We need a small ball head on a plate for drone pilots who want a tablet or monitor on the controller instead of a phone. The plate goes into the controller's phone clamp. That clamp grips a phone by its two ends and takes 130 to 170 mm long, up to 85 mm wide and 10 mm thick, with a flat back. Screen holders screw onto a 1/4-20 UNC camera stud, and some have blind sockets only 5 mm deep. The plate should also go on a tripod, so give it a 1/4-20 socket with at least four turns of thread.

The screen and holder weigh up to 1 kg, centred 80 mm from the ball. Tilt and pan must both hold 1.5 N m, so a bump doesn't shift the picture. The pilot steadies the screen with one hand and has the other for the lock: no more than 1 N m from the fingers, and less than one turn between free and tight. It should pan right round, return to a heading within 10 degrees, and lean at least 80 degrees from upright so it packs flat. Slackening it must never let the screen drop off. Keep it under 220 g. It lives outdoors, from freezing mornings to a 70 °C car, with dust and grit, so we must be able to open it for cleaning.

We expect to sell 1,500 a year. We're a small machine shop with CNC lathes and mills, sawing, presses and a bench for fitting. Nearby firms do castings, extrusions, plastic and rubber moulding, laser cutting, heat treatment, plating and anodising, and we buy springs, bearings and fasteners from stock.

## Design

**1. What the screen asks of the head**

- A 1 kg screen 80 mm from the ball gives 10 N × 0.08 m = 0.8 N m. The 1.5 N m target leaves almost as much again for bumps.
- One hand holds the screen, so one control must lock both tilt and pan.
- Grit and heat mean that the lock must let go when its grease has dried, not only when new.

**2. A skeleton in the phone's place**

The plate is 146 mm long and 73.5 mm deep over its front tab and rear seat. A solid plate 146 × 60.5 × 6 mm weighs 143 g. With about 130 g of head that makes some 270 g, over the limit. So two end bars are tied to a 42 mm round seat by ribs, with four windows between and pockets under the bars.

- The bridge and seat are 6 mm thick, which gives the tripod socket 4.7 turns. Raised pads bring the plate to 7.5 mm.
- The diagonal ribs are 3 mm wide and the rear ribs 2.5 mm. A 10 N side push at the screen, with half its weight, puts 10 N × 116 mm / 146 mm + 5 N = 13 N on one end. If one diagonal and one rear rib carry it alone, 13 N × 73 mm / 19.5 mm³ ≈ 49 MPa, against a yield of 240.
- A countersunk screw holds the head from below, so the back stays flat.

The front rail also carries a thin overhanging tab, and the bridge slopes up to it.

**3. One knob for two movements**

A side screw pressing straight on the ball would hold the tilt but leave the pan free. A second screw for the pan would add a second knob, to be worked in turn while one hand still holds the screen.

Instead, an M6 screw pushes a wedge across the flat top of a fixed pan cone. The wedge lifts a cup, which presses the ball up into a seat in the housing. The reaction pulls the housing up and draws a coned retaining ring against the pan cone. One force therefore loads both brakes, and it closes inside the head without passing through the base screws.

**4. The wedge angle**

Three quarters of a turn moves the wedge 0.75 mm.

- At 15 degrees the cup would sink 0.20 mm. The housing can use all of that in settling off its cone, so the ball might stay tight. The wedge would also stick once friction passed about 0.13.
- At 30 degrees the cup sinks 0.43 mm, and the wedge slides back by itself up to a friction of about 0.27.

Beyond that the screw pulls it: its dog sits in a T-slot in the wedge, with 0.2 mm of backlash. The cup then still sinks 0.55 mm × tan 30° = 0.32 mm, against 0.2 mm of settling and 0.06 mm of squeeze. The screw's lead angle is 3.4 degrees, so the setting stays.

**5. Holding torque**

With greased threads, 1 N m at the knob gives about 1,100 N on the wedge (1,000 N mm / 0.9 mm) and about 1,300 N at the cup.

- Ball: counting only the vertical force at cup and seat, 2 × 1,300 N × 0.15 × 11.5 mm = 4.5 N m.
- Pan: the 30 degree cone doubles the force on its face. At friction 0.1, 0.1 × 1,300 N × (2 × 12 + 8) mm = 4.2 N m.

The 1.5 N m target needs 435 N for the ball and 470 N for the pan, or under 0.4 N m at the knob.

**6. A ball that cannot jam or escape**

The 23 mm ball bears on a band from 30 to 51 degrees above its equator. A seat nearer the equator would grip like a shallow taper. The slot above is 14.5 mm wide, so the ball cannot leave.

The 12.5 mm neck swings along the slot into a notch at either side and comes to rest 93 degrees from upright. Across the slot it leans at most 5 degrees. The pilot reaches other directions by panning.

Bare ticks every 5 degrees can't bring back a heading: the pilot would have to count them, and they don't show how far the ball has spun about its own neck. So every sixth tick has a number, 1 to 12 as on a clock, and the neck has four lines, a quarter turn apart. A line set in the middle of the slot to 0.5 mm by eye brings the ball back within 0.5 / 6.25 rad = 4.6 degrees. Half a tick on the scale adds 2.5, which makes about 7 degrees if the line stood true the first time. If it was then 0.5 mm off the other way, the sum is 2 × 4.6 + 2.5, or about 12 degrees, so 10 isn't kept yet. That takes a line set within 0.4 mm each time (2 × 3.7 + 2.5 = 9.9 degrees). The housing must get a mark under each notch to sight the line against, and a trial with pilots must show that it's enough. On a wrong line the screen stands a quarter turn out, which shows.

The cup is acetal, which runs dry on the aluminium ball. It has 0.2 mm of play in the 24 mm bore; a 50 °C rise takes about 0.1 mm of it. Its closed floor keeps grease off the ball and grit off the ramp.

**7. Shallow and deep holder sockets**

A fixed shoulder with 6.3 mm of stud above it would bottom in a 5 mm socket before the holder was tight. So the platform disc runs on the stud's thread. Run up two turns from the neck's shoulder, it leaves 3.8 mm of stud. Pressing the rubber pad bares a little more, but never over 4.5 mm, where the holder would meet the disc's rim.

With the disc raised, the stud's root sees 10 N × 57.5 mm / 10.8 mm³ = 53 MPa.

Jammed against the holder by hand, the disc would resist unscrewing with only about 0.2 N m, and a screen that is pushed round could unscrew and fall. So an M3 set screw in the disc's edge locks it to the stud, and the holder can be screwed down hard on the pad.

- **Set screw:** 0.6 N m on its key gives about 1,300 N (600 N mm / 0.45 mm). At friction 0.15 the tip holds 1,300 N × 0.15 × 3.2 mm = 0.6 N m. The thread opposite, whose flanks double the force, adds 2 × 1,300 N × 0.15 × 2.8 mm = 1.1 N m. That makes 1.7 N m.
- **Holder:** screwed down with 1.9 N m, it passes at most 1.7 N m to the disc and pulls on the stud with up to 500 N. The thread's lead gives back 2 × 0.2 mm × 500 N = 0.2 N m, so the holder takes about 1.7 N m to unscrew.
- **Stud:** 1.9 N m puts 1,900 N mm / 21.6 mm³ = 88 MPa of shear on its root, against a yield of 138.

A holder comes tight facing any way. With the set screw slackened, holder and raised disc turn together until the screen faces along the nearest line on the neck. That takes an eighth of a turn at most and moves the stud by 0.16 mm. The 1.5 mm key comes with the head.

**8. Materials and making at 1,500 a year**

This volume suits bar stock on our own machines; castings would still need every bore, thread and seat cut.

- **Plate:** 6061-T6, milled from flat bar in two set-ups, grey anodised. Window corners have a radius of 2.5 mm or more.
- **Housing, pan base, disc:** 6061-T6, turned, black anodised. The housing's bore, seat, step and foot thread are cut in one chucking, so they share an axis. The base's ticks and numbers are engraved through its coat. The disc is cross-drilled and tapped M3 for its set screw.
- **Pan cone and retaining ring:** 6061-T6, turned, hard anodised because they rub.
- **Wedge:** 7075-T6, turned, then milled for its slot and ramp, hard anodised.
- **Ball, neck and stud:** one piece of 6061-T6, turned, with the neck's four lines engraved and filled with black paint.
- **Cup:** acetal, turned, with a milled slope. **Glide washer:** 0.5 mm acetal sheet, laser cut.
- **Lock screw:** 42CrMo4, turned from tempered bar, zinc plated. **Wing knob:** 6061-T6, milled from square bar, black anodised.
- **Pad:** EPDM, moulded with its grid.
- **Bought:** three M3 × 10 countersunk screws, one 1/4-20 × 5/8 in countersunk screw and one M3 × 10 set screw with a brass tip, all stainless; and a 1.5 mm hex key for the pilot.

**9. Assembly, from below**

1. Put the ball into the upturned housing, stud first, then the cup, thin side toward the screw hole.
2. Press the knob onto the lock screw and run the screw in.
3. Slide the greased wedge over the screw's dog.
4. Add the greased pan cone. Screw the retaining ring against its step with low-strength threadlocker.
5. Add the glide washer and the base, and fit the three M3 screws.
6. Stick the pad into the disc and run the disc onto the stud, without threadlocker. Run in the set screw with a drop of low-strength threadlocker, which the pilot's key can still turn.
7. Screw the head to the plate with threadlocker, the scale's 12 toward the front tab.

The head opens for cleaning in reverse order.

**10. Check against the brief**

| Target | Verdict |
|---|---|
| Fits clamp, 130–170 × 85 × 10 mm | met: 146 × 73.5 × 7.5 mm |
| Flat back | met: screw head 0.06 mm below the face, so countersink depth needs checking |
| 1/4-20 stud, sockets from 5 mm | met: 3.8 mm of stud with the disc raised, and at most 4.6 mm with the pad pressed and the screen lined up |
| Tripod socket, four turns | met: 4.7 |
| 1 kg at 80 mm; 1.5 N m in tilt and pan | to be tested: brakes about 4.5 and 4.2 N m worked out at 1 N m on the knob; holder's thread about 1.7 N m worked out, with the disc locked and the holder screwed down with 1.9 N m |
| Knob at most 1 N m | to be tested: under 0.4 N m worked out |
| Under one turn | met: three quarters, with the backlash counted |
| Full pan; heading within 10° | full pan met: no stop; heading open: about 7° worked out, with the numbered scale and a neck line set in the slot, but about 12° if the line is 0.5 mm off opposite ways at the two settings; sight marks on the housing aren't in the model yet |
| Lean 80° | met: 93° along the slot |
| Nothing drops off when slack | met: ball, housing and screw are all captive |
| Under 220 g | met by estimate: 196 g |
| Frost, 70 °C, grit | frost missed after locking at 70 °C, until the cup is changed; the rest to be tested |
| Opens for cleaning | met: plate, base and disc unscrew, and the ring with a two-pronged key |

Acetal creeps and shrinks in the cold, so a head left locked may need another touch of the knob. From 70 °C to 0 °C the cup's 7 mm or so shrinks 0.04 mm more than the aluminium, out of 0.06 mm of squeeze. That leaves about 430 of 1,300 N, under the ball's 435 N and the pan's 470 N. A thinner layer of acetal would shrink less but also be squeezed less, so the cup must become solid aluminium, hard anodised, which shrinks with the housing. A trial must show that the dry ball still turns smoothly in it.

Trade-offs I accept:
- Locked at a full 1 N m with the disc raised, the stud yields at about 3.6 N m, before the ball slips. The knob needs less than half that effort.
- In a 5 mm socket only 2.3 to 3 mm of full thread engages.
- A screen can be levelled across the slot by only 5 degrees.
- Even a brass tip marks the stud's thread, so a disc that is moved often will run stiffly.

The holder's grip is worked out but not yet proved. A test must show that a holder screwed down on the locked disc holds 1.5 N m, also after the pad has been through the heat of a car, and that the stud and 2.3 mm of holder thread bear it. The head can't be released before that.

design.py (build123d, millimetres) builds the pieces and their assembly, and ends with product, the parts list, where each made piece names the folder of its shop programs. Its other words: bodies: what moves as one, the first standing still; joins: how the copies of a body hold; joints: a tree, each at 0 in the pose drawn; after: joints that move first; holds_by: the pair that keeps a setting, or hand, or load; stops: copies that meet at the end of a range; followers: pushed along until they touch; order: each copy with the way it comes from, and how far; show: about six seconds of the product at work; comes_out: pulls right out; pushed: stays until it is moved on; carries: the load of its use; yearly: how many are made in a year; spec: the ratings, loads, sizes and flows of such a product; turn: leaves its place by turning.

FILE: design.py
"""Ball head on a skeletal plate, which carries a tablet holder in the jaws of a drone controller."""
from math import acos, atan2, cos, degrees, hypot, radians, sin, sqrt, tan

from build123d import *


# Camera and tripod thread, 1/4-20 UNC (ISO 1222)
UNC_D, UNC_PITCH, UNC_DRILL = 6.35, 1.27, 5.1

# Plate: heights over its underside
LEDGE_Z, RIB_Z, BAR_Z, RIM_Z = 4, 5.2, 6, 7.5
# Plate: the right half in plan
END_X, SIDE_Y, LEDGE_Y = 73, 28.5, -32
TAB_X, TAB_Y, NOSE_X, NOSE_Y, RAIL_X, RAIL_Y = 29, -39.5, 36.5, -35, 35, -33
BAR_X, BAR_Y, SHELF_X = 60.5, -17, 49.5  # inner edges of the end bar, and its step down to the rib
GUSSET_X, GUSSET_Y = 44, 10  # where the gusset meets the rear edge and the end bar
FRONT_PAD_X, FRONT_PAD_Y, REAR_PAD_X = 58, -18.5, 57
SEAT_Y, SEAT_D, BRIDGE_W, CREASE_Y, TRIPOD_Y = 13, 42, 19, -21, -16.5
RIB_W, RIB_ANGLE, REAR_RIB_W = 3, 38.5, 2.5
RIB_FROM, RIB_TO, REAR_RIB_FROM, REAR_RIB_TO, BAR_EDGE_FROM, INNER_EDGE_FROM = 24, (53, 48), 23, 41, 62, 59  # ends of the stopped chamfers
RIB_CHAMFER, RIM_CHAMFER, EDGE, V_OFFSET = 0.8, 0.6, 0.3, 0.5
CORNER_R, WINDOW_R, BLEND_R, PAD_R, PAD_TIP_R = 4, 2.5, 5.5, 2, 0.6
POCKET_W, POCKET_L, POCKET_DEPTH = 9, 52, 4.5  # lightening under the end bars
SINK_D, SINK_ANGLE, CLEAR_D = 13.6, 82, 6.6
SCREW_L, SCREW_HEAD_D, SCREW_KEY, KEY_DEPTH = 15.9, 13.5, 3.97, 2.8  # 1/4-20 x 5/8 to ASME B18.3

# Pan base
BASE_D, BASE_H, PAN_GAP = 36, 5.1, 0.4
TICKS, TICK_L = 72, 1.5
TICK_CUTTER, TICK_DEPTH = 1, 0.15
NUMBERS, NUMBER_Z, NUMBER_PITCH, STROKE_W = 12, 0.9, 1.7, 0.3  # as on a clock, with 12 to the front
STROKES = [(0.5, 2), (1, 1.5), (1, 0.5), (0.5, 0), (0, 0.5), (0, 1.5), (0.5, 1)]  # centres of a numeral's strokes, each 1 mm long
NUMERALS = ["012345", "12", "01346", "01236", "1256", "02356", "023456", "012", "0123456", "012356"]  # which strokes make 0 to 9
WASHER_D, WASHER_BORE, WASHER_T, WASHER_SEAT_D = 33.6, 22.3, 0.5, 34
END_FLOAT = 0.2  # the freed housing sinks so far, off the pan cone and onto the washer; the hard coats take 0.05 of it
SPIGOT_D, SPIGOT_H, SPIGOT_PLAY = 10, 6.5, 0.06
BOLTS, BOLT_CIRCLE, BOLT_CLEAR_D, BOLT_SINK_D = 3, 16, 3.4, 6.9
BOLT_D, BOLT_PITCH, BOLT_L, BOLT_HEAD_D, BOLT_KEY, BOLT_KEY_DEPTH = 3, 0.5, 10, 6.72, 2, 1.3  # M3 x 10 to ISO 10642

# Pan brake: heights over the housing's foot
CONE_D, CONE_NECK_D, CONE_ANGLE, CONE_Z, SOLE_Z, PLAY = 26, 22, 30, 2, 6.5, 0.1  # steep enough to let go when dry
RING_D, RING_PITCH, RING_Z, STEP_Z, RING_CHAMFER, RING_RELIEF_D = 30, 1, 0.5, 7, 0.7, 30.4  # M30 x 1
KEY_SLOT_W, KEY_SLOT_DEPTH = 3, 1.2  # for a two-pronged key

# Housing: heights over its foot
HOUSING_H, WAIST_D, CROWN_D, TOP_D = 41.5, 34, 35.6, 31
WAIST_Z, FLARE_Z, CROWN_Z = 18.5, 32, 38.5
BALL_Z, KNOB_Z, SLOT_W, NOTCH_CHAMFER = 30.5, 12, 14.5, 0.8
BORE_D, RAMP_Z = 24, 14.5
SOCKET_PLAY, BAND_ANGLE = 0.04, 30  # the seat begins so many degrees above the ball's equator, where it can't wedge
INDEX_D, INDEX_Z, INDEX_DEPTH = 1.2, 1.8, 0.6  # the dot that the scale is read against

# Lock
RAMP_ANGLE, WEDGE_D = 30, 21
WEDGE_TRAVEL = 1.3  # back to the wall of the bore; it has as much again forward, for tolerance and wear
TEE_W, TEE_H, TEE_NECK_W, TEE_DEPTH = 6, 2, 3.2, 4  # T-slot for the lock screw's dog
CUP_FROM, CUP_TO, CUP_HOLE_D, CUP_HOLE_DEPTH, DRILL_POINT, CUP_GIVE = 11.5, 23, 12, 2.7, 118, 0.1
CUP_PLAY = 0.2  # acetal grows in the sun
LOCK_D, LOCK_PITCH, RELIEF_W = 6, 1, 1.6  # M6
DOG_D, DOG_L, DOG_CHAMFER, DOG_NECK_D, DOG_NECK_L = 4.7, 1.8, 0.2, 3, 2.5  # the dog passes through the tapped hole
KNURL_D, KNURL_L, KNOB_HOLE_D = 6, 7, 5.9
BOSS_D, BOSS_L = 10, 1
KNOB_FROM, KNOB_L, KNOB_HUB_D, KNOB_SPAN, WING_ROOT, WING_TIP = 20, 10, 11.5, 24, 5.6, 4.4
WING_FILLET = 1.6

# Ball and platform: heights over the ball's centre
BALL_D, NECK_D, NECK_FILLET, SHOULDER_Z, STUD_Z, POINT_D, POINT_L = 23, 12.5, 0.5, 20.5, 35, 4.6, 1.5
LINES, LINE_Z, LINE_L = 4, 12.5, 3.5  # on the neck, between the places where it meets the housing
HUB_D, HUB_H, RUNOUT_L, HUB_BORE_D, HUB_BORE_DEPTH = 14, 1.5, 2, 7.2, 2.5  # the hub clears the thread's run-out
DISC_D, DISC_T, DISC_TOP_D, DISC_CHAMFER, RECESS_D, RECESS_DEPTH = 34, 6, 30, 1.5, 29, 0.8
SET_L, SET_TIP_D, SET_KEY, SET_KEY_DEPTH, SET_Z = 10, 2, 1.5, 2, 4.2  # M3 x 10 with a brass tip; its height is over the disc's foot
PAD_D, PAD_HOLE_D, PAD_T = 28.6, 7, 1.5
GRID_PITCH, GRID_W, GRID_DEPTH, GRID_FLANK = 1.3, 0.8, 0.4, 55

PAN, TILT, KNOB_TURN, GRID_TURN, RELEASE = -30, 6.5, 18, 47, 270

SLOPE_Y = RAIL_Y + WINDOW_R  # the slope ends before the window corners
FOOT = BASE_H + PAN_GAP
WASHER_SEAT_Z = WASHER_T - PAN_GAP + END_FLOAT
CUP_D, SOCKET_D = BORE_D - CUP_PLAY, BALL_D + SOCKET_PLAY
BAND_D, BAND_Z = SOCKET_D * cos(radians(BAND_ANGLE)), BALL_Z + SOCKET_D / 2 * sin(radians(BAND_ANGLE))
BORE_Z = BAND_Z - (BORE_D - BAND_D) / 2
DISC_H = HUB_H + DISC_T
RAMP = tan(radians(RAMP_ANGLE))
WEDGE_Y = WEDGE_TRAVEL - (BORE_D - WEDGE_D) / 2
WEDGE_H = RAMP_Z - SOLE_Z - RAMP * WEDGE_Y  # at its centre
DOG_Y = TEE_DEPTH - WEDGE_D / 2
THREAD_FROM, SHANK_L = DOG_L + DOG_NECK_L, KNOB_FROM + WEDGE_Y + DOG_Y
CUP_POINT = CUP_HOLE_D / 2 / tan(radians(DRILL_POINT / 2))
SINK = tan(radians(SINK_ANGLE / 2))
SCREW_HEAD_H = (SCREW_HEAD_D - UNC_D) / 2 / SINK
SCREW_Z, BOLT_Z = (SINK_D - SCREW_HEAD_D) / 2 / SINK, (BOLT_SINK_D - BOLT_HEAD_D) / 2
BOLT_PLACES = PolarLocations(BOLT_CIRCLE / 2, BOLTS).locations
SET_PLACE = Pos(0, 0, SET_Z) * Rot(90, 0, 0)  # from the disc's axis outward
UP = (Align.CENTER, Align.CENTER, Align.MIN)


def polygon(corners):
    """A face from corners (x, y) or (x, y, radius)."""
    with BuildSketch(mode=Mode.PRIVATE) as shape:
        Polygon(*[c[:2] for c in corners], align=None)
        for x, y, radius in (c for c in corners if len(c) == 3):
            fillet(shape.vertices().sort_by_distance((x, y, 0))[0], radius)
    return shape.face()


def both_sides(half):
    return half + [(-x, *rest) for x, *rest in reversed(half)]


def flank(x, y, to_y):
    """The point at to_y on the 45 degree line through x, y."""
    return x + to_y - y, to_y


def on_rib(along, across):
    a = radians(RIB_ANGLE)
    return along * cos(a) + across * sin(a), SEAT_Y - along * sin(a) + across * cos(a)


def on_gusset(y):
    return GUSSET_X + (BAR_X - GUSSET_X) * (SIDE_Y - y) / (SIDE_Y - GUSSET_Y), y


def with_seat(corners, mode, radius):
    """A polygon with the round seat added or taken away, blended where they meet."""
    with BuildSketch(mode=Mode.PRIVATE) as shape:
        add(polygon(corners))
        with Locations(Location((0, SEAT_Y), -90 if mode == Mode.ADD else 90)):
            Circle(SEAT_D / 2, mode=mode)
        on_seat = [v for v in shape.vertices() if abs(v.distance_to((0, SEAT_Y, 0)) - SEAT_D / 2) < 0.01]
        fillet(on_seat, radius)
    return shape.face()


TAB = [(TAB_X, TAB_Y, WINDOW_R), (*flank(TAB_X, TAB_Y, NOSE_Y), PAD_R)]


def plate_outline(front_y, tab=()):
    half = [*tab, (NOSE_X, NOSE_Y, CORNER_R), (*flank(NOSE_X, NOSE_Y, front_y), BLEND_R), (END_X, front_y, CORNER_R), (END_X, SIDE_Y, CORNER_R)]
    return with_seat(both_sides(half), Mode.ADD, BLEND_R)  # the seat's rear


def spine_outline():
    """Seat, bridge, and the front rim with its tab and pads."""
    half = [*TAB, (NOSE_X, NOSE_Y, CORNER_R), (*flank(NOSE_X, NOSE_Y, -SIDE_Y), BLEND_R),
            (FRONT_PAD_X, -SIDE_Y), (FRONT_PAD_X, FRONT_PAD_Y, PAD_R), (*flank(RAIL_X, RAIL_Y, FRONT_PAD_Y), PAD_R),
            (RAIL_X, RAIL_Y, BLEND_R), (BRIDGE_W / 2, RAIL_Y, WINDOW_R), (BRIDGE_W / 2, SEAT_Y)]
    return with_seat(both_sides(half), Mode.ADD, WINDOW_R)


def window_outlines():
    """The front and the rear window of the right half."""
    front, rear = (Axis((*on_rib(0, side * RIB_W / 2), 0), Vector(1, 0).rotate(Axis.Z, -RIB_ANGLE)) for side in (-1, 1))
    a = front.intersect(Axis((BRIDGE_W / 2, 0, 0), (0, 1, 0)))
    b = front.intersect(Axis((RAIL_X, RAIL_Y, 0), (1, 1, 0)))
    c = rear.intersect(Axis((0, BAR_Y, 0), (1, 0, 0)))
    rear_y = SIDE_Y - REAR_RIB_W
    return [with_seat(corners, Mode.SUBTRACT, WINDOW_R) for corners in (
        [(a.X, a.Y), (BRIDGE_W / 2, RAIL_Y, WINDOW_R), (RAIL_X, RAIL_Y, BLEND_R), (b.X, b.Y, CORNER_R)],
        [on_rib(0, RIB_W / 2), (c.X, c.Y, BLEND_R), (BAR_X, BAR_Y, WINDOW_R), (BAR_X, GUSSET_Y, BLEND_R), (*on_gusset(rear_y), WINDOW_R), (0, rear_y)])]


def bar_corners():
    """What stands over the ribs at the right end."""
    return [flank(SHELF_X, BAR_Y, -SIDE_Y), (END_X, -SIDE_Y), (END_X, SIDE_Y), (GUSSET_X, SIDE_Y), on_gusset(SEAT_Y), (SHELF_X, BAR_Y)]


def rear_pad_outline():
    tip_y = SIDE_Y - (SIDE_Y - GUSSET_Y) * (REAR_PAD_X - GUSSET_X) / (BAR_X - GUSSET_X)
    return polygon([(GUSSET_X, SIDE_Y, PAD_TIP_R), (REAR_PAD_X, tip_y, PAD_TIP_R), (REAR_PAD_X, SIDE_Y, PAD_TIP_R)])


def rib_chamfer_lines():
    """Centre lines of the V cuts that chamfer the right half's ribs."""
    off = RIB_W / 2 + V_OFFSET
    return [*((on_rib(RIB_FROM, across), on_rib(to, across)) for across, to in zip((-off, off), RIB_TO)),
            *(((REAR_RIB_FROM, y), (REAR_RIB_TO, y)) for y in (SIDE_Y - REAR_RIB_W - V_OFFSET, SIDE_Y + V_OFFSET))]


def make_plate():
    windows = [w for right in window_outlines() for w in (right, right.mirror(Plane.YZ))]
    with BuildPart() as spine:
        with BuildSketch(Plane.XY.offset(RIB_Z)):
            add(spine_outline())
        extrude(amount=RIM_Z - RIB_Z)
        with BuildSketch(Plane.YZ):  # the bridge slopes down from the rim to the crease
            Polygon((SLOPE_Y, RIM_Z), (CREASE_Y, BAR_Z), (END_X, BAR_Z), (END_X, RIM_Z), align=None)
        extrude(amount=SEAT_D / 2 + 1, both=True, mode=Mode.SUBTRACT)
        tops = [f for f in spine.faces() if f.normal_at().Z > 0.9]
        chamfer([e for f in tops for e in f.edges() if abs(e.center().X) > 1 or not RAIL_Y - 1 < e.center().Y < 0], RIM_CHAMFER)
    with BuildPart() as bar:
        with BuildSketch(Plane.XY.offset(RIB_Z)) as plan:
            add(plate_outline(-SIDE_Y))
            add(polygon(bar_corners()), mode=Mode.INTERSECT)
            add(windows, mode=Mode.SUBTRACT)
        extrude(amount=BAR_Z - RIB_Z)
        chamfer(bar.edges().group_by(Axis.Z)[-1].filter_by(lambda e: e.bounding_box().max.X > INNER_EDGE_FROM), EDGE)
        with BuildSketch(Plane.XY.offset(RIB_Z)):  # the chamfers stop short of the pads
            Rectangle(2 * BAR_EDGE_FROM, 2 * END_X)
            with Locations((INNER_EDGE_FROM, 0)):
                Rectangle(END_X, -2 * FRONT_PAD_Y, align=(Align.MIN, Align.CENTER), mode=Mode.SUBTRACT)
            add(plan.sketch_local, mode=Mode.INTERSECT)
        extrude(amount=BAR_Z - RIB_Z)
        with BuildSketch(Plane.XY.offset(BAR_Z)):
            add(rear_pad_outline())
        extrude(amount=RIM_Z - BAR_Z)
        chamfer(bar.edges().group_by(Axis.Z)[-1], EDGE)
        mirror(about=Plane.YZ)
    with BuildPart() as vees:
        with BuildSketch(Plane.XY.offset(RIB_Z)):
            for a, b in rib_chamfer_lines():
                SlotArc(Edge.make_line(a, b), 2 * (RIB_CHAMFER + V_OFFSET))
        extrude(amount=-RIB_CHAMFER - V_OFFSET / 2, taper=45)
        mirror(about=Plane.YZ)
        mirror(about=Plane.XY.offset(RIB_Z / 2))
    with BuildPart() as plate:
        for front_y, height in ((LEDGE_Y, LEDGE_Z), (-SIDE_Y, RIB_Z)):
            with BuildSketch():
                add(plate_outline(front_y))
                add(windows, mode=Mode.SUBTRACT)
            extrude(amount=height)
        chamfer(plate.edges().group_by(Axis.Z)[0], EDGE)
        add(vees, mode=Mode.SUBTRACT)
        add([spine.part, bar.part])
        with BuildSketch(), GridLocations(BAR_X + END_X, 0, 2, 1):
            SlotOverall(POCKET_L, POCKET_W, rotation=90)
        extrude(amount=POCKET_DEPTH, mode=Mode.SUBTRACT)
        with Locations((0, TRIPOD_Y)):  # tripod socket, 1/4-20 UNC
            Hole(UNC_D / 2)
        with Locations(Plane((0, SEAT_Y, 0), z_dir=(0, 0, -1))):
            CounterSinkHole(CLEAR_D / 2, SINK_D / 2, counter_sink_angle=SINK_ANGLE)
    return plate.part


def turned(corners):
    """A solid of revolution about Z from corners (radius, z)."""
    with BuildPart(mode=Mode.PRIVATE) as solid:
        with BuildSketch(Plane.XZ):
            Polygon(*corners, align=None)
        revolve(axis=Axis.Z)
    return solid.part


def make_pan_base():
    r, spigot, top = BASE_D / 2, (SPIGOT_D - SPIGOT_PLAY) / 2, BASE_H + SPIGOT_H
    with BuildPart() as base:
        add(turned([(UNC_D / 2, 0), (r - EDGE, 0), (r, EDGE), (r, BASE_H), (spigot, BASE_H),  # socket, 1/4-20 UNC
                    (spigot, top - EDGE), (spigot - EDGE, top), (UNC_D / 2, top)]))
        with Locations([place * Rot(180, 0, 0) for place in BOLT_PLACES]):
            CounterSinkHole(BOLT_CLEAR_D / 2, BOLT_SINK_D / 2, counter_sink_angle=90)
        with BuildSketch(Plane.XY.offset(BASE_H)):
            with PolarLocations(r - TICK_DEPTH + TICK_CUTTER / 2, TICKS):
                Circle(TICK_CUTTER / 2)
        extrude(amount=-TICK_L, mode=Mode.SUBTRACT)
        for n in range(1, NUMBERS + 1):
            a, floor = radians(-90 - n * 360 / NUMBERS), r - TICK_DEPTH
            with BuildSketch(Plane((floor * cos(a), floor * sin(a), NUMBER_Z), x_dir=(-sin(a), cos(a), 0), z_dir=(cos(a), sin(a), 0))):
                for i, numeral in enumerate(str(n)):
                    for x, y in [STROKES[int(s)] for s in NUMERALS[int(numeral)]]:
                        with Locations((x - 0.5 + NUMBER_PITCH * (i - (len(str(n)) - 1) / 2), y)):
                            Rectangle(STROKE_W + (x == 0.5), STROKE_W + (x != 0.5))
            extrude(amount=TICK_CUTTER, mode=Mode.SUBTRACT)
    return base.part


def on_cone(d):
    """The point (radius, z) of the pan brake's cone at this diameter."""
    return d / 2, CONE_Z + (d - CONE_NECK_D) / 2 / tan(radians(CONE_ANGLE))


def make_pan_cone():
    """It is screwed to the base; the wedge stands on it and presses it into the retaining ring."""
    bore, r = SPIGOT_D / 2, CONE_D / 2
    with BuildPart() as cone:
        add(turned([(bore, EDGE - PAN_GAP), (bore + EDGE, -PAN_GAP), (CONE_NECK_D / 2 - EDGE, -PAN_GAP), (CONE_NECK_D / 2, EDGE - PAN_GAP),
                    on_cone(CONE_NECK_D), on_cone(CONE_D), (r, SOLE_Z - EDGE), (r - EDGE, SOLE_Z), (bore + EDGE, SOLE_Z), (bore, SOLE_Z - EDGE)]))
        with Locations(BOLT_PLACES):
            Hole(BOLT_D / 2)
    return cone.part


def make_retaining_ring():
    """It is screwed into the housing's foot, tight against the step."""
    neck, rim, r = CONE_NECK_D + PLAY, CONE_D + PLAY, RING_D / 2
    with BuildPart() as ring:
        add(turned([(neck / 2, RING_Z), (r - RING_CHAMFER, RING_Z), (r, RING_Z + RING_CHAMFER), (r, STEP_Z - RING_CHAMFER),
                    (r - RING_CHAMFER, STEP_Z), (rim / 2, STEP_Z), on_cone(rim), on_cone(neck)]))
        with Locations((0, 0, RING_Z)):
            Box(BASE_D, KEY_SLOT_W, KEY_SLOT_DEPTH, align=UP, mode=Mode.SUBTRACT)
    return ring.part

def make_housing():
    """The slot runs along X, and the lock screw comes from -Y."""
    r, bore, waist, ring, relief = BASE_D / 2, BORE_D / 2, WAIST_D / 2, RING_D / 2, RING_RELIEF_D / 2
    with BuildPart() as housing:
        with BuildSketch(Plane.XZ):
            with BuildLine():
                TangentArc((waist, WAIST_Z), (r, EDGE), tangent=(0, -1))
                Polyline((waist, WAIST_Z), (waist, FLARE_Z), (CROWN_D / 2, CROWN_Z), (TOP_D / 2, HOUSING_H), (0, HOUSING_H), (0, 0), (r - EDGE, 0), (r, EDGE))
            make_face()
        revolve(axis=Axis.Z)
        add(turned([(0, 0), (WASHER_SEAT_D / 2, 0), (WASHER_SEAT_D / 2, WASHER_SEAT_Z), (ring, WASHER_SEAT_Z), (ring, STEP_Z - RELIEF_W),
                    (relief, STEP_Z - RELIEF_W), (relief, STEP_Z), (bore + EDGE, STEP_Z), (bore, STEP_Z + EDGE),
                    (bore, BORE_Z), (BAND_D / 2, BAND_Z), (0, BAND_Z)]), mode=Mode.SUBTRACT)
        with Locations((0, 0, BALL_Z)):
            Sphere(SOCKET_D / 2, mode=Mode.SUBTRACT)
        with BuildSketch(Plane.YZ):
            SlotArc(Edge.make_line((0, BALL_Z), (0, HOUSING_H)), SLOT_W)
        extrude(amount=BASE_D, both=True, mode=Mode.SUBTRACT)
        for side in (-1, 1):
            with Locations(Plane((side * (waist - NOTCH_CHAMFER), 0, BALL_Z), z_dir=(side, 0, 0))):
                Cone(SLOT_W / 2, SLOT_W, SLOT_W / 2, align=UP, mode=Mode.SUBTRACT)
        with Locations(Plane((0, 0, KNOB_Z), z_dir=(0, -1, 0))):
            Cylinder(LOCK_D / 2, r, align=UP, mode=Mode.SUBTRACT)
        with Locations(Plane((INDEX_DEPTH - r, 0, INDEX_Z), z_dir=(-1, 0, 0))):
            Cylinder(INDEX_D / 2, INDEX_DEPTH, align=UP, mode=Mode.SUBTRACT)
    return housing.part


def make_wedge():
    """Its T-slot slides over the lock screw's dog, which pushes it, pulls it back and keys it to the housing."""
    with BuildPart() as wedge:
        Cylinder(WEDGE_D / 2, 2 * WEDGE_H, align=UP)
        chamfer(wedge.edges().sort_by(Axis.Z)[0], EDGE)
        split(bisect_by=Plane((0, 0, WEDGE_H), z_dir=(0, RAMP, 1)), keep=Keep.BOTTOM)
        with BuildSketch(), Locations((0, DOG_Y)):
            Rectangle(TEE_W, TEE_H, align=(Align.CENTER, Align.MAX))
            Rectangle(TEE_NECK_W, WEDGE_D, align=(Align.CENTER, Align.MAX))
        extrude(amount=2 * WEDGE_H, mode=Mode.SUBTRACT)
    return wedge.part


def make_cup():
    """Its floor is closed: grit stays off the ramp, and grease off the ball."""
    top = CUP_TO - CUP_FROM
    with BuildPart() as cup:
        Cylinder(CUP_D / 2, top, align=UP)
        chamfer(cup.edges().sort_by(Axis.Z)[-1], EDGE)
        add(turned([(0, top), (CUP_HOLE_D / 2, top), (CUP_HOLE_D / 2, top - CUP_HOLE_DEPTH), (0, top - CUP_HOLE_DEPTH - CUP_POINT)]), mode=Mode.SUBTRACT)
        with Locations((0, 0, BALL_Z - CUP_FROM)):
            Sphere(BALL_D / 2, mode=Mode.SUBTRACT)
        split(bisect_by=Plane((0, 0, RAMP_Z - CUP_FROM), z_dir=(0, RAMP, 1)))
    return cup.part


def make_ball():
    neck, stud = NECK_D / 2, UNC_D / 2
    with BuildPart() as ball:
        Sphere(BALL_D / 2)
        add(turned([(0, 0), (neck, 0), (neck, SHOULDER_Z - EDGE), (neck - EDGE, SHOULDER_Z),
                    (stud, SHOULDER_Z), (stud, STUD_Z - POINT_L), (POINT_D / 2, STUD_Z), (0, STUD_Z)]))  # camera stud, 1/4-20 UNC
        fillet(ball.edges().filter_by(Plane.XY).sort_by(Axis.Z)[0], NECK_FILLET)
        with BuildSketch(Plane.XY.offset(LINE_Z)):  # one of these lines is set in the middle of the slot
            with PolarLocations(neck - TICK_DEPTH + TICK_CUTTER / 2, LINES):
                Circle(TICK_CUTTER / 2)
        extrude(amount=LINE_L, mode=Mode.SUBTRACT)
    return ball.part


def make_disc():
    """From the neck's shoulder it runs up until it leaves the stud at the 4.5 mm of ISO 1222, or less; a set screw locks it there."""
    r, floor = DISC_D / 2, DISC_H - RECESS_DEPTH
    with BuildPart() as disc:
        add(turned([(UNC_D / 2, HUB_BORE_DEPTH), (HUB_BORE_D / 2, HUB_BORE_DEPTH), (HUB_BORE_D / 2, 0), (HUB_D / 2, 0), (HUB_D / 2, HUB_H),
                    (r - DISC_CHAMFER, HUB_H), (r, HUB_H + DISC_CHAMFER), (r, DISC_H - DISC_CHAMFER), (DISC_TOP_D / 2, DISC_H),
                    (RECESS_D / 2, DISC_H), (RECESS_D / 2, floor), (UNC_D / 2, floor)]))
        with Locations(SET_PLACE):
            Cylinder(BOLT_D / 2, DISC_D, align=UP, mode=Mode.SUBTRACT)
    return disc.part


def make_pad():
    count = int(PAD_D / GRID_PITCH) + 1
    with BuildPart() as pad:
        with BuildSketch():
            Circle(PAD_D / 2)
            Circle(PAD_HOLE_D / 2, mode=Mode.SUBTRACT)
        extrude(amount=PAD_T)
        for plane in (Plane.XZ, Plane.YZ):  # crossed grooves leave a grid of nubs
            with BuildSketch(plane):
                with Locations((0, PAD_T - GRID_DEPTH / 2)), GridLocations(GRID_PITCH, 0, count, 1):
                    Trapezoid(GRID_W, GRID_DEPTH, GRID_FLANK, rotation=180)
            extrude(amount=PAD_D, both=True, mode=Mode.SUBTRACT)
    return pad.part

def make_lock_screw():
    dog, neck, thread, knurl, end = DOG_D / 2, DOG_NECK_D / 2, LOCK_D / 2, KNURL_D / 2, SHANK_L + KNURL_L
    return turned([(0, 0), (dog - DOG_CHAMFER, 0), (dog, DOG_CHAMFER), (dog, DOG_L), (neck, DOG_L),
                   (neck, THREAD_FROM), (dog, THREAD_FROM), (thread, THREAD_FROM + thread - dog),
                   (thread, SHANK_L - RELIEF_W), (dog, SHANK_L - RELIEF_W), (dog, SHANK_L),
                   (knurl, SHANK_L), (knurl, end - EDGE), (knurl - EDGE, end), (0, end)])


def knob_outline():
    tip = (KNOB_SPAN - WING_TIP) / 2
    with BuildSketch(mode=Mode.PRIVATE) as outline:
        with BuildLine():
            edge = Line((0, WING_ROOT / 2), (tip, WING_TIP / 2))
            TangentArc(edge @ 1, (tip, -WING_TIP / 2), tangent=edge % 1)
            mirror(edge, about=Plane.XZ)
            mirror(about=Plane.YZ)
        make_face()
        Circle(KNOB_HUB_D / 2)
        fillet(outline.vertices().filter_by(lambda v: abs(v.X) < KNOB_HUB_D / 2), WING_FILLET)
    return outline.face()


def make_knob():
    with BuildPart() as knob:
        extrude(knob_outline(), KNOB_L, dir=(0, 0, 1))
        chamfer(knob.edges().filter_by(Plane.XY), EDGE)
        with Locations((0, 0, -BOSS_L)):
            Cylinder(BOSS_D / 2, BOSS_L, align=UP)
            Cylinder(KNOB_HOLE_D / 2, BOSS_L + KNURL_L, align=UP, mode=Mode.SUBTRACT)
    return knob.part


def make_glide_washer():
    with BuildPart() as washer:
        Cylinder(WASHER_D / 2, WASHER_T, align=UP)
        Hole(WASHER_BORE / 2)
    return washer.part


def countersunk_screw(d, length, head_d, head_h, key, key_depth):
    with BuildPart() as screw:
        add(turned([(0, 0), (head_d / 2, 0), (d / 2, -head_h), (d / 2, -length), (0, -length)]))
        with BuildSketch():
            RegularPolygon(key / 2, 6, major_radius=False)
        extrude(amount=-key_depth, mode=Mode.SUBTRACT)
    return screw.part


def make_mounting_screw():
    return countersunk_screw(UNC_D, SCREW_L, SCREW_HEAD_D, SCREW_HEAD_H, SCREW_KEY, KEY_DEPTH)


def make_base_screw():
    return countersunk_screw(BOLT_D, BOLT_L, BOLT_HEAD_D, (BOLT_HEAD_D - BOLT_D) / 2, BOLT_KEY, BOLT_KEY_DEPTH)


def make_set_screw():
    """It stands on its brass tip, which presses on the stud."""
    tip, r = SET_TIP_D / 2, BOLT_D / 2
    with BuildPart() as screw:
        add(turned([(0, 0), (tip, 0), (r, r - tip), (r, SET_L), (0, SET_L)]))
        with BuildSketch(Plane.XY.offset(SET_L)):
            RegularPolygon(SET_KEY / 2, 6, major_radius=False)
        extrude(amount=-SET_KEY_DEPTH, mode=Mode.SUBTRACT)
    return screw.part


BASE = Pos(0, SEAT_Y, BAR_Z)
HEAD = BASE * Pos(0, 0, FOOT) * Rot(0, 0, PAN)
BALL = HEAD * Pos(0, 0, BALL_Z) * Rot(0, -TILT, 0)
LOCK = HEAD * Pos(0, WEDGE_Y + DOG_Y, KNOB_Z) * Rot(90, 0, 0) * Rot(0, 0, -KNOB_TURN)

if __name__ == "__main__":
    assembly = Compound(children=[
        Location() * make_plate(),  # Plate-1
        Pos(0, SEAT_Y, SCREW_Z) * Rot(180, 0, 0) * make_mounting_screw(),  # Mounting screw-1
        BASE * make_pan_base(),  # Pan base-1
        BASE * Pos(0, 0, BASE_H) * make_glide_washer(),  # Glide washer-1
        BASE * Pos(0, 0, FOOT) * make_pan_cone(),  # Pan cone-1
        *[BASE * place * Pos(0, 0, BOLT_Z) * Rot(180, 0, 0) * make_base_screw() for place in BOLT_PLACES],  # Base screw
        HEAD * make_retaining_ring(),  # Retaining ring-1
        HEAD * make_housing(),  # Housing-1
        HEAD * Pos(0, WEDGE_Y, SOLE_Z) * make_wedge(),  # Wedge-1
        HEAD * Pos(0, 0, CUP_FROM) * make_cup(),  # Cup-1
        BALL * make_ball(),  # Ball-1
        BALL * Pos(0, 0, SHOULDER_Z) * make_disc(),  # Disc-1
        BALL * Pos(0, 0, SHOULDER_Z + DISC_H - RECESS_DEPTH) * Rot(0, 0, GRID_TURN) * make_pad(),  # Pad-1
        BALL * Pos(0, 0, SHOULDER_Z) * SET_PLACE * Pos(0, 0, UNC_D / 2) * make_set_screw(),  # Set screw-1
        LOCK * make_lock_screw(),  # Lock screw-1
        LOCK * Pos(0, 0, SHANK_L) * make_knob(),  # Wing knob-1
    ])


def thread(male, d, pitch, start, end):
    return {"male": male, "d": d, "pitch": pitch, "from": start, "to": end}


def made(folder, finish, *threads, material="aluminium 6061-T6"):
    return {"folder": folder, "material": material, "finish": finish, "threads": list(threads)}


def swing(reach):
    """How far the neck swings toward an edge of the slot that lies so far from the ball's centre."""
    return degrees(acos(NECK_D / 2 / hypot(SLOT_W / 2, reach)) - atan2(reach, SLOT_W / 2))


BLACK, GREY, HARD = "#161616 anodised aluminium", "#55585d anodised aluminium", "#4a4a46 hard anodised aluminium"
Z, DOWN, STUD = [0, 0, 1], [0, 0, -1], list(Plane(BALL).z_dir)
OUT, IN = list(Plane(LOCK).z_dir), list(-Plane(LOCK).z_dir)
FREE = {"lock": -RELEASE}
FOLD, SIDEWAYS = 90 + swing(WAIST_D / 2 - NOTCH_CHAMFER), swing(HOUSING_H - BALL_Z)
KNOB_BACK = 360 * (WEDGE_TRAVEL + TEE_H - DOG_L) / LOCK_PITCH
DISC_OFF = 360 * (STUD_Z - SHOULDER_Z - HUB_BORE_DEPTH) / UNC_PITCH
BASE_SCREWS = [f"Base screw-{n + 1}" for n in range(BOLTS)]

product = {
    "name": "Ball head on a skeletal controller plate",
    "yearly": 1500,
    "pieces": {
        "Plate": made("plate", GREY, thread(False, UNC_D, UNC_PITCH, [0, TRIPOD_Y, 0], [0, TRIPOD_Y, BAR_Z])),
        "Pan base": made("pan_base", BLACK, thread(False, UNC_D, UNC_PITCH, [0, 0, 0], [0, 0, BASE_H + SPIGOT_H])),
        "Pan cone": made("pan_cone", HARD, *(thread(False, BOLT_D, BOLT_PITCH, [p.position.X, p.position.Y, -PAN_GAP], [p.position.X, p.position.Y, SOLE_Z]) for p in BOLT_PLACES)),
        "Retaining ring": made("retaining_ring", HARD, thread(True, RING_D, RING_PITCH, [0, 0, RING_Z], [0, 0, STEP_Z])),
        "Housing": made("housing", BLACK, thread(False, LOCK_D, LOCK_PITCH, [0, -BORE_D / 2, KNOB_Z], [0, -WAIST_D / 2, KNOB_Z]),
                        thread(False, RING_D, RING_PITCH, [0, 0, WASHER_SEAT_Z], [0, 0, STEP_Z - RELIEF_W])),
        "Wedge": made("wedge", HARD, material="aluminium 7075-T6"),
        "Cup": made("cup", "black plastic", material="acetal (POM)"),
        "Glide washer": made("glide_washer", "black plastic", material="acetal (POM)"),
        "Ball": made("ball", "aluminium", thread(True, UNC_D, UNC_PITCH, [0, 0, SHOULDER_Z + RUNOUT_L], [0, 0, STUD_Z])),
        "Disc": made("disc", BLACK, thread(False, UNC_D, UNC_PITCH, [0, 0, HUB_BORE_DEPTH], [0, 0, DISC_H - RECESS_DEPTH]),
                     thread(False, BOLT_D, BOLT_PITCH, [0, -UNC_D / 2, SET_Z], [0, -DISC_D / 2, SET_Z])),
        "Pad": made("pad", "black rubber", material="rubber EPDM"),
        "Lock screw": made("lock_screw", "zinc steel", thread(True, LOCK_D, LOCK_PITCH, [0, 0, THREAD_FROM], [0, 0, SHANK_L - RELIEF_W]), material="alloy steel 42CrMo4"),
        "Wing knob": made("wing_knob", BLACK),
        "Base screw": {"bought": f"ISO10642 M{BOLT_D}x{BOLT_L}", "material": "stainless steel 304", "finish": "stainless steel"},
        "Mounting screw": {"bought": "countersunk socket screw 1/4-20 UNC x 5/8", "material": "stainless steel 304", "finish": "stainless steel",
                           "threads": [thread(True, UNC_D, UNC_PITCH, [0, 0, -SCREW_HEAD_H], [0, 0, -SCREW_L])]},
        "Set screw": {"bought": f"socket set screw with brass tip, M{BOLT_D} x {SET_L}", "material": "stainless steel 304", "finish": "stainless steel",
                      "threads": [thread(True, BOLT_D, BOLT_PITCH, [0, 0, (BOLT_D - SET_TIP_D) / 2], [0, 0, SET_L])]},
    },
    "bodies": {
        "frame": ["Plate-1", "Mounting screw-1", "Pan base-1", "Glide washer-1", "Pan cone-1", *BASE_SCREWS],
        "housing": ["Housing-1", "Retaining ring-1"],
        "knob": ["Wing knob-1", "Lock screw-1"],
        "wedge": ["Wedge-1"],
        "cup": ["Cup-1"],
        "ball": ["Ball-1"],
        "disc": ["Disc-1", "Pad-1", "Set screw-1"],
    },
    "joins": [["Lock screw-1", "Wing knob-1", "press"], ["Pad-1", "Disc-1", "glue"],
              # these three are screwed tight, with threadlocker
              ["Retaining ring-1", "Housing-1", "glue"], ["Mounting screw-1", "Pan base-1", "glue"], ["Set screw-1", "Disc-1", "glue"]],
    "joints": [
        {"name": "pan", "type": "hinge", "on": "frame", "moves": "housing", "at": list(HEAD.position), "axis": Z, "after": FREE, "holds_by": ["Retaining ring-1", "Pan cone-1"]},
        {"name": "lock", "type": "screw", "on": "housing", "moves": "knob", "at": list(LOCK.position), "axis": IN, "pitch": LOCK_PITCH, "range": [-KNOB_BACK, 0]},
        {"name": "wedge", "type": "slide", "on": "housing", "moves": "wedge", "at": list(LOCK.position), "axis": IN, "range": [-WEDGE_TRAVEL, CUP_GIVE]},
        {"name": "cup", "type": "slide", "on": "housing", "moves": "cup", "at": list(BALL.position), "axis": Z, "range": [-RAMP * WEDGE_TRAVEL, 0]},
        # The ball turns along the slot from notch to notch, and the cheeks stop it sideways.
        {"name": "aim", "type": "ball", "on": "housing", "moves": "ball", "at": list(BALL.position), "axis": OUT,
         "range": {"turn": [-FOLD - TILT, FOLD - TILT], "tilt": [-SIDEWAYS, SIDEWAYS], "lean": [-40, 40]}, "after": FREE, "holds_by": ["Cup-1", "Ball-1"]},
        {"name": "jam", "type": "screw", "on": "ball", "moves": "disc", "at": list(BALL.position), "axis": STUD, "pitch": UNC_PITCH,
         "range": [0, DISC_OFF], "comes_out": True, "holds_by": ["Set screw-1", "Ball-1"]},  # it turns once the set screw is slackened
    ],
    "stops": [{"joint": "wedge", "at": -WEDGE_TRAVEL, "between": ["Wedge-1", "Housing-1"]},
              {"joint": "lock", "at": -KNOB_BACK, "between": ["Wedge-1", "Housing-1"]},  # the dog keeps the knob captive
              {"joint": "jam", "at": 0, "between": ["Disc-1", "Ball-1"]},
              *({"joint": "aim.turn", "at": side * FOLD - TILT, "between": ["Ball-1", "Housing-1"]} for side in (-1, 1))],
    "followers": [{"joint": "wedge", "between": ["Wedge-1", "Lock screw-1"], "pushed": True}, {"joint": "cup", "between": ["Cup-1", "Wedge-1"], "toward": -1}],
    "order": [  # ramp, sole, T-slot, lock thread and pan cone are greased, the ball stays dry
        {"put": ["Plate-1"]},
        {"group": "head", "steps": [
            {"put": ["Housing-1"]},
            {"put": ["Ball-1"], "from": DOWN, "travel": 70},
            {"put": ["Cup-1"], "from": DOWN, "travel": 30},
            {"group": "screw", "steps": [{"put": ["Wing knob-1"]}, {"put": ["Lock screw-1"], "from": IN, "travel": 10}]},
            {"put": ["@screw"], "from": OUT, "travel": 15},
            {"put": ["Wedge-1"], "from": DOWN, "travel": 25},  # it goes in only with its slot on the dog
            {"put": ["Pan cone-1"], "from": DOWN, "travel": 10},
            {"put": ["Retaining ring-1"], "from": DOWN, "travel": 10},
            {"put": ["Glide washer-1"], "from": DOWN, "travel": 5},
            {"put": ["Pan base-1"], "from": DOWN, "travel": 10},
            {"put": BASE_SCREWS, "from": DOWN, "travel": 12},
            {"group": "platform", "steps": [{"put": ["Disc-1"]}, {"put": ["Pad-1"], "from": STUD, "travel": 5}]},
            {"put": ["@platform"], "from": STUD, "travel": 20},
            {"put": ["Set screw-1"], "from": OUT, "travel": 15}]},
        {"put": ["@head"], "from": Z, "travel": 15},
        {"put": ["Mounting screw-1"], "from": DOWN, "travel": 20},
    ],
    "show": [
        {"move": {"lock": -RELEASE}, "seconds": 1},
        {"move": {"aim.turn": 90 - TILT}, "seconds": 1.5},
        {"move": {"pan": -60}, "seconds": 1},
        {"move": {"aim.turn": -30}, "seconds": 1.5},
        {"move": {"lock": 0}, "seconds": 1},
    ],
    "carries": [{"on": ["Pad-1"], "newtons": 10}],
    "spec": {"size": [2 * END_X, None, None], "mates": [["Ball-1", "1/4-20"], ["Plate-1", "1/4-20"]],
             "loads": [{"joint": "lock", "newton_metres": 1},
                       {"on": "Ball-1", "newtons": 10, "way": list(Plane(HEAD).x_dir), "at": list((BALL * Pos(0, 0, 80)).position)}],
             "work": [{"drive": "lock", "by": "finger", "out": "cup", "travel": RAMP * WEDGE_TRAVEL, "newtons": 650}]},
}
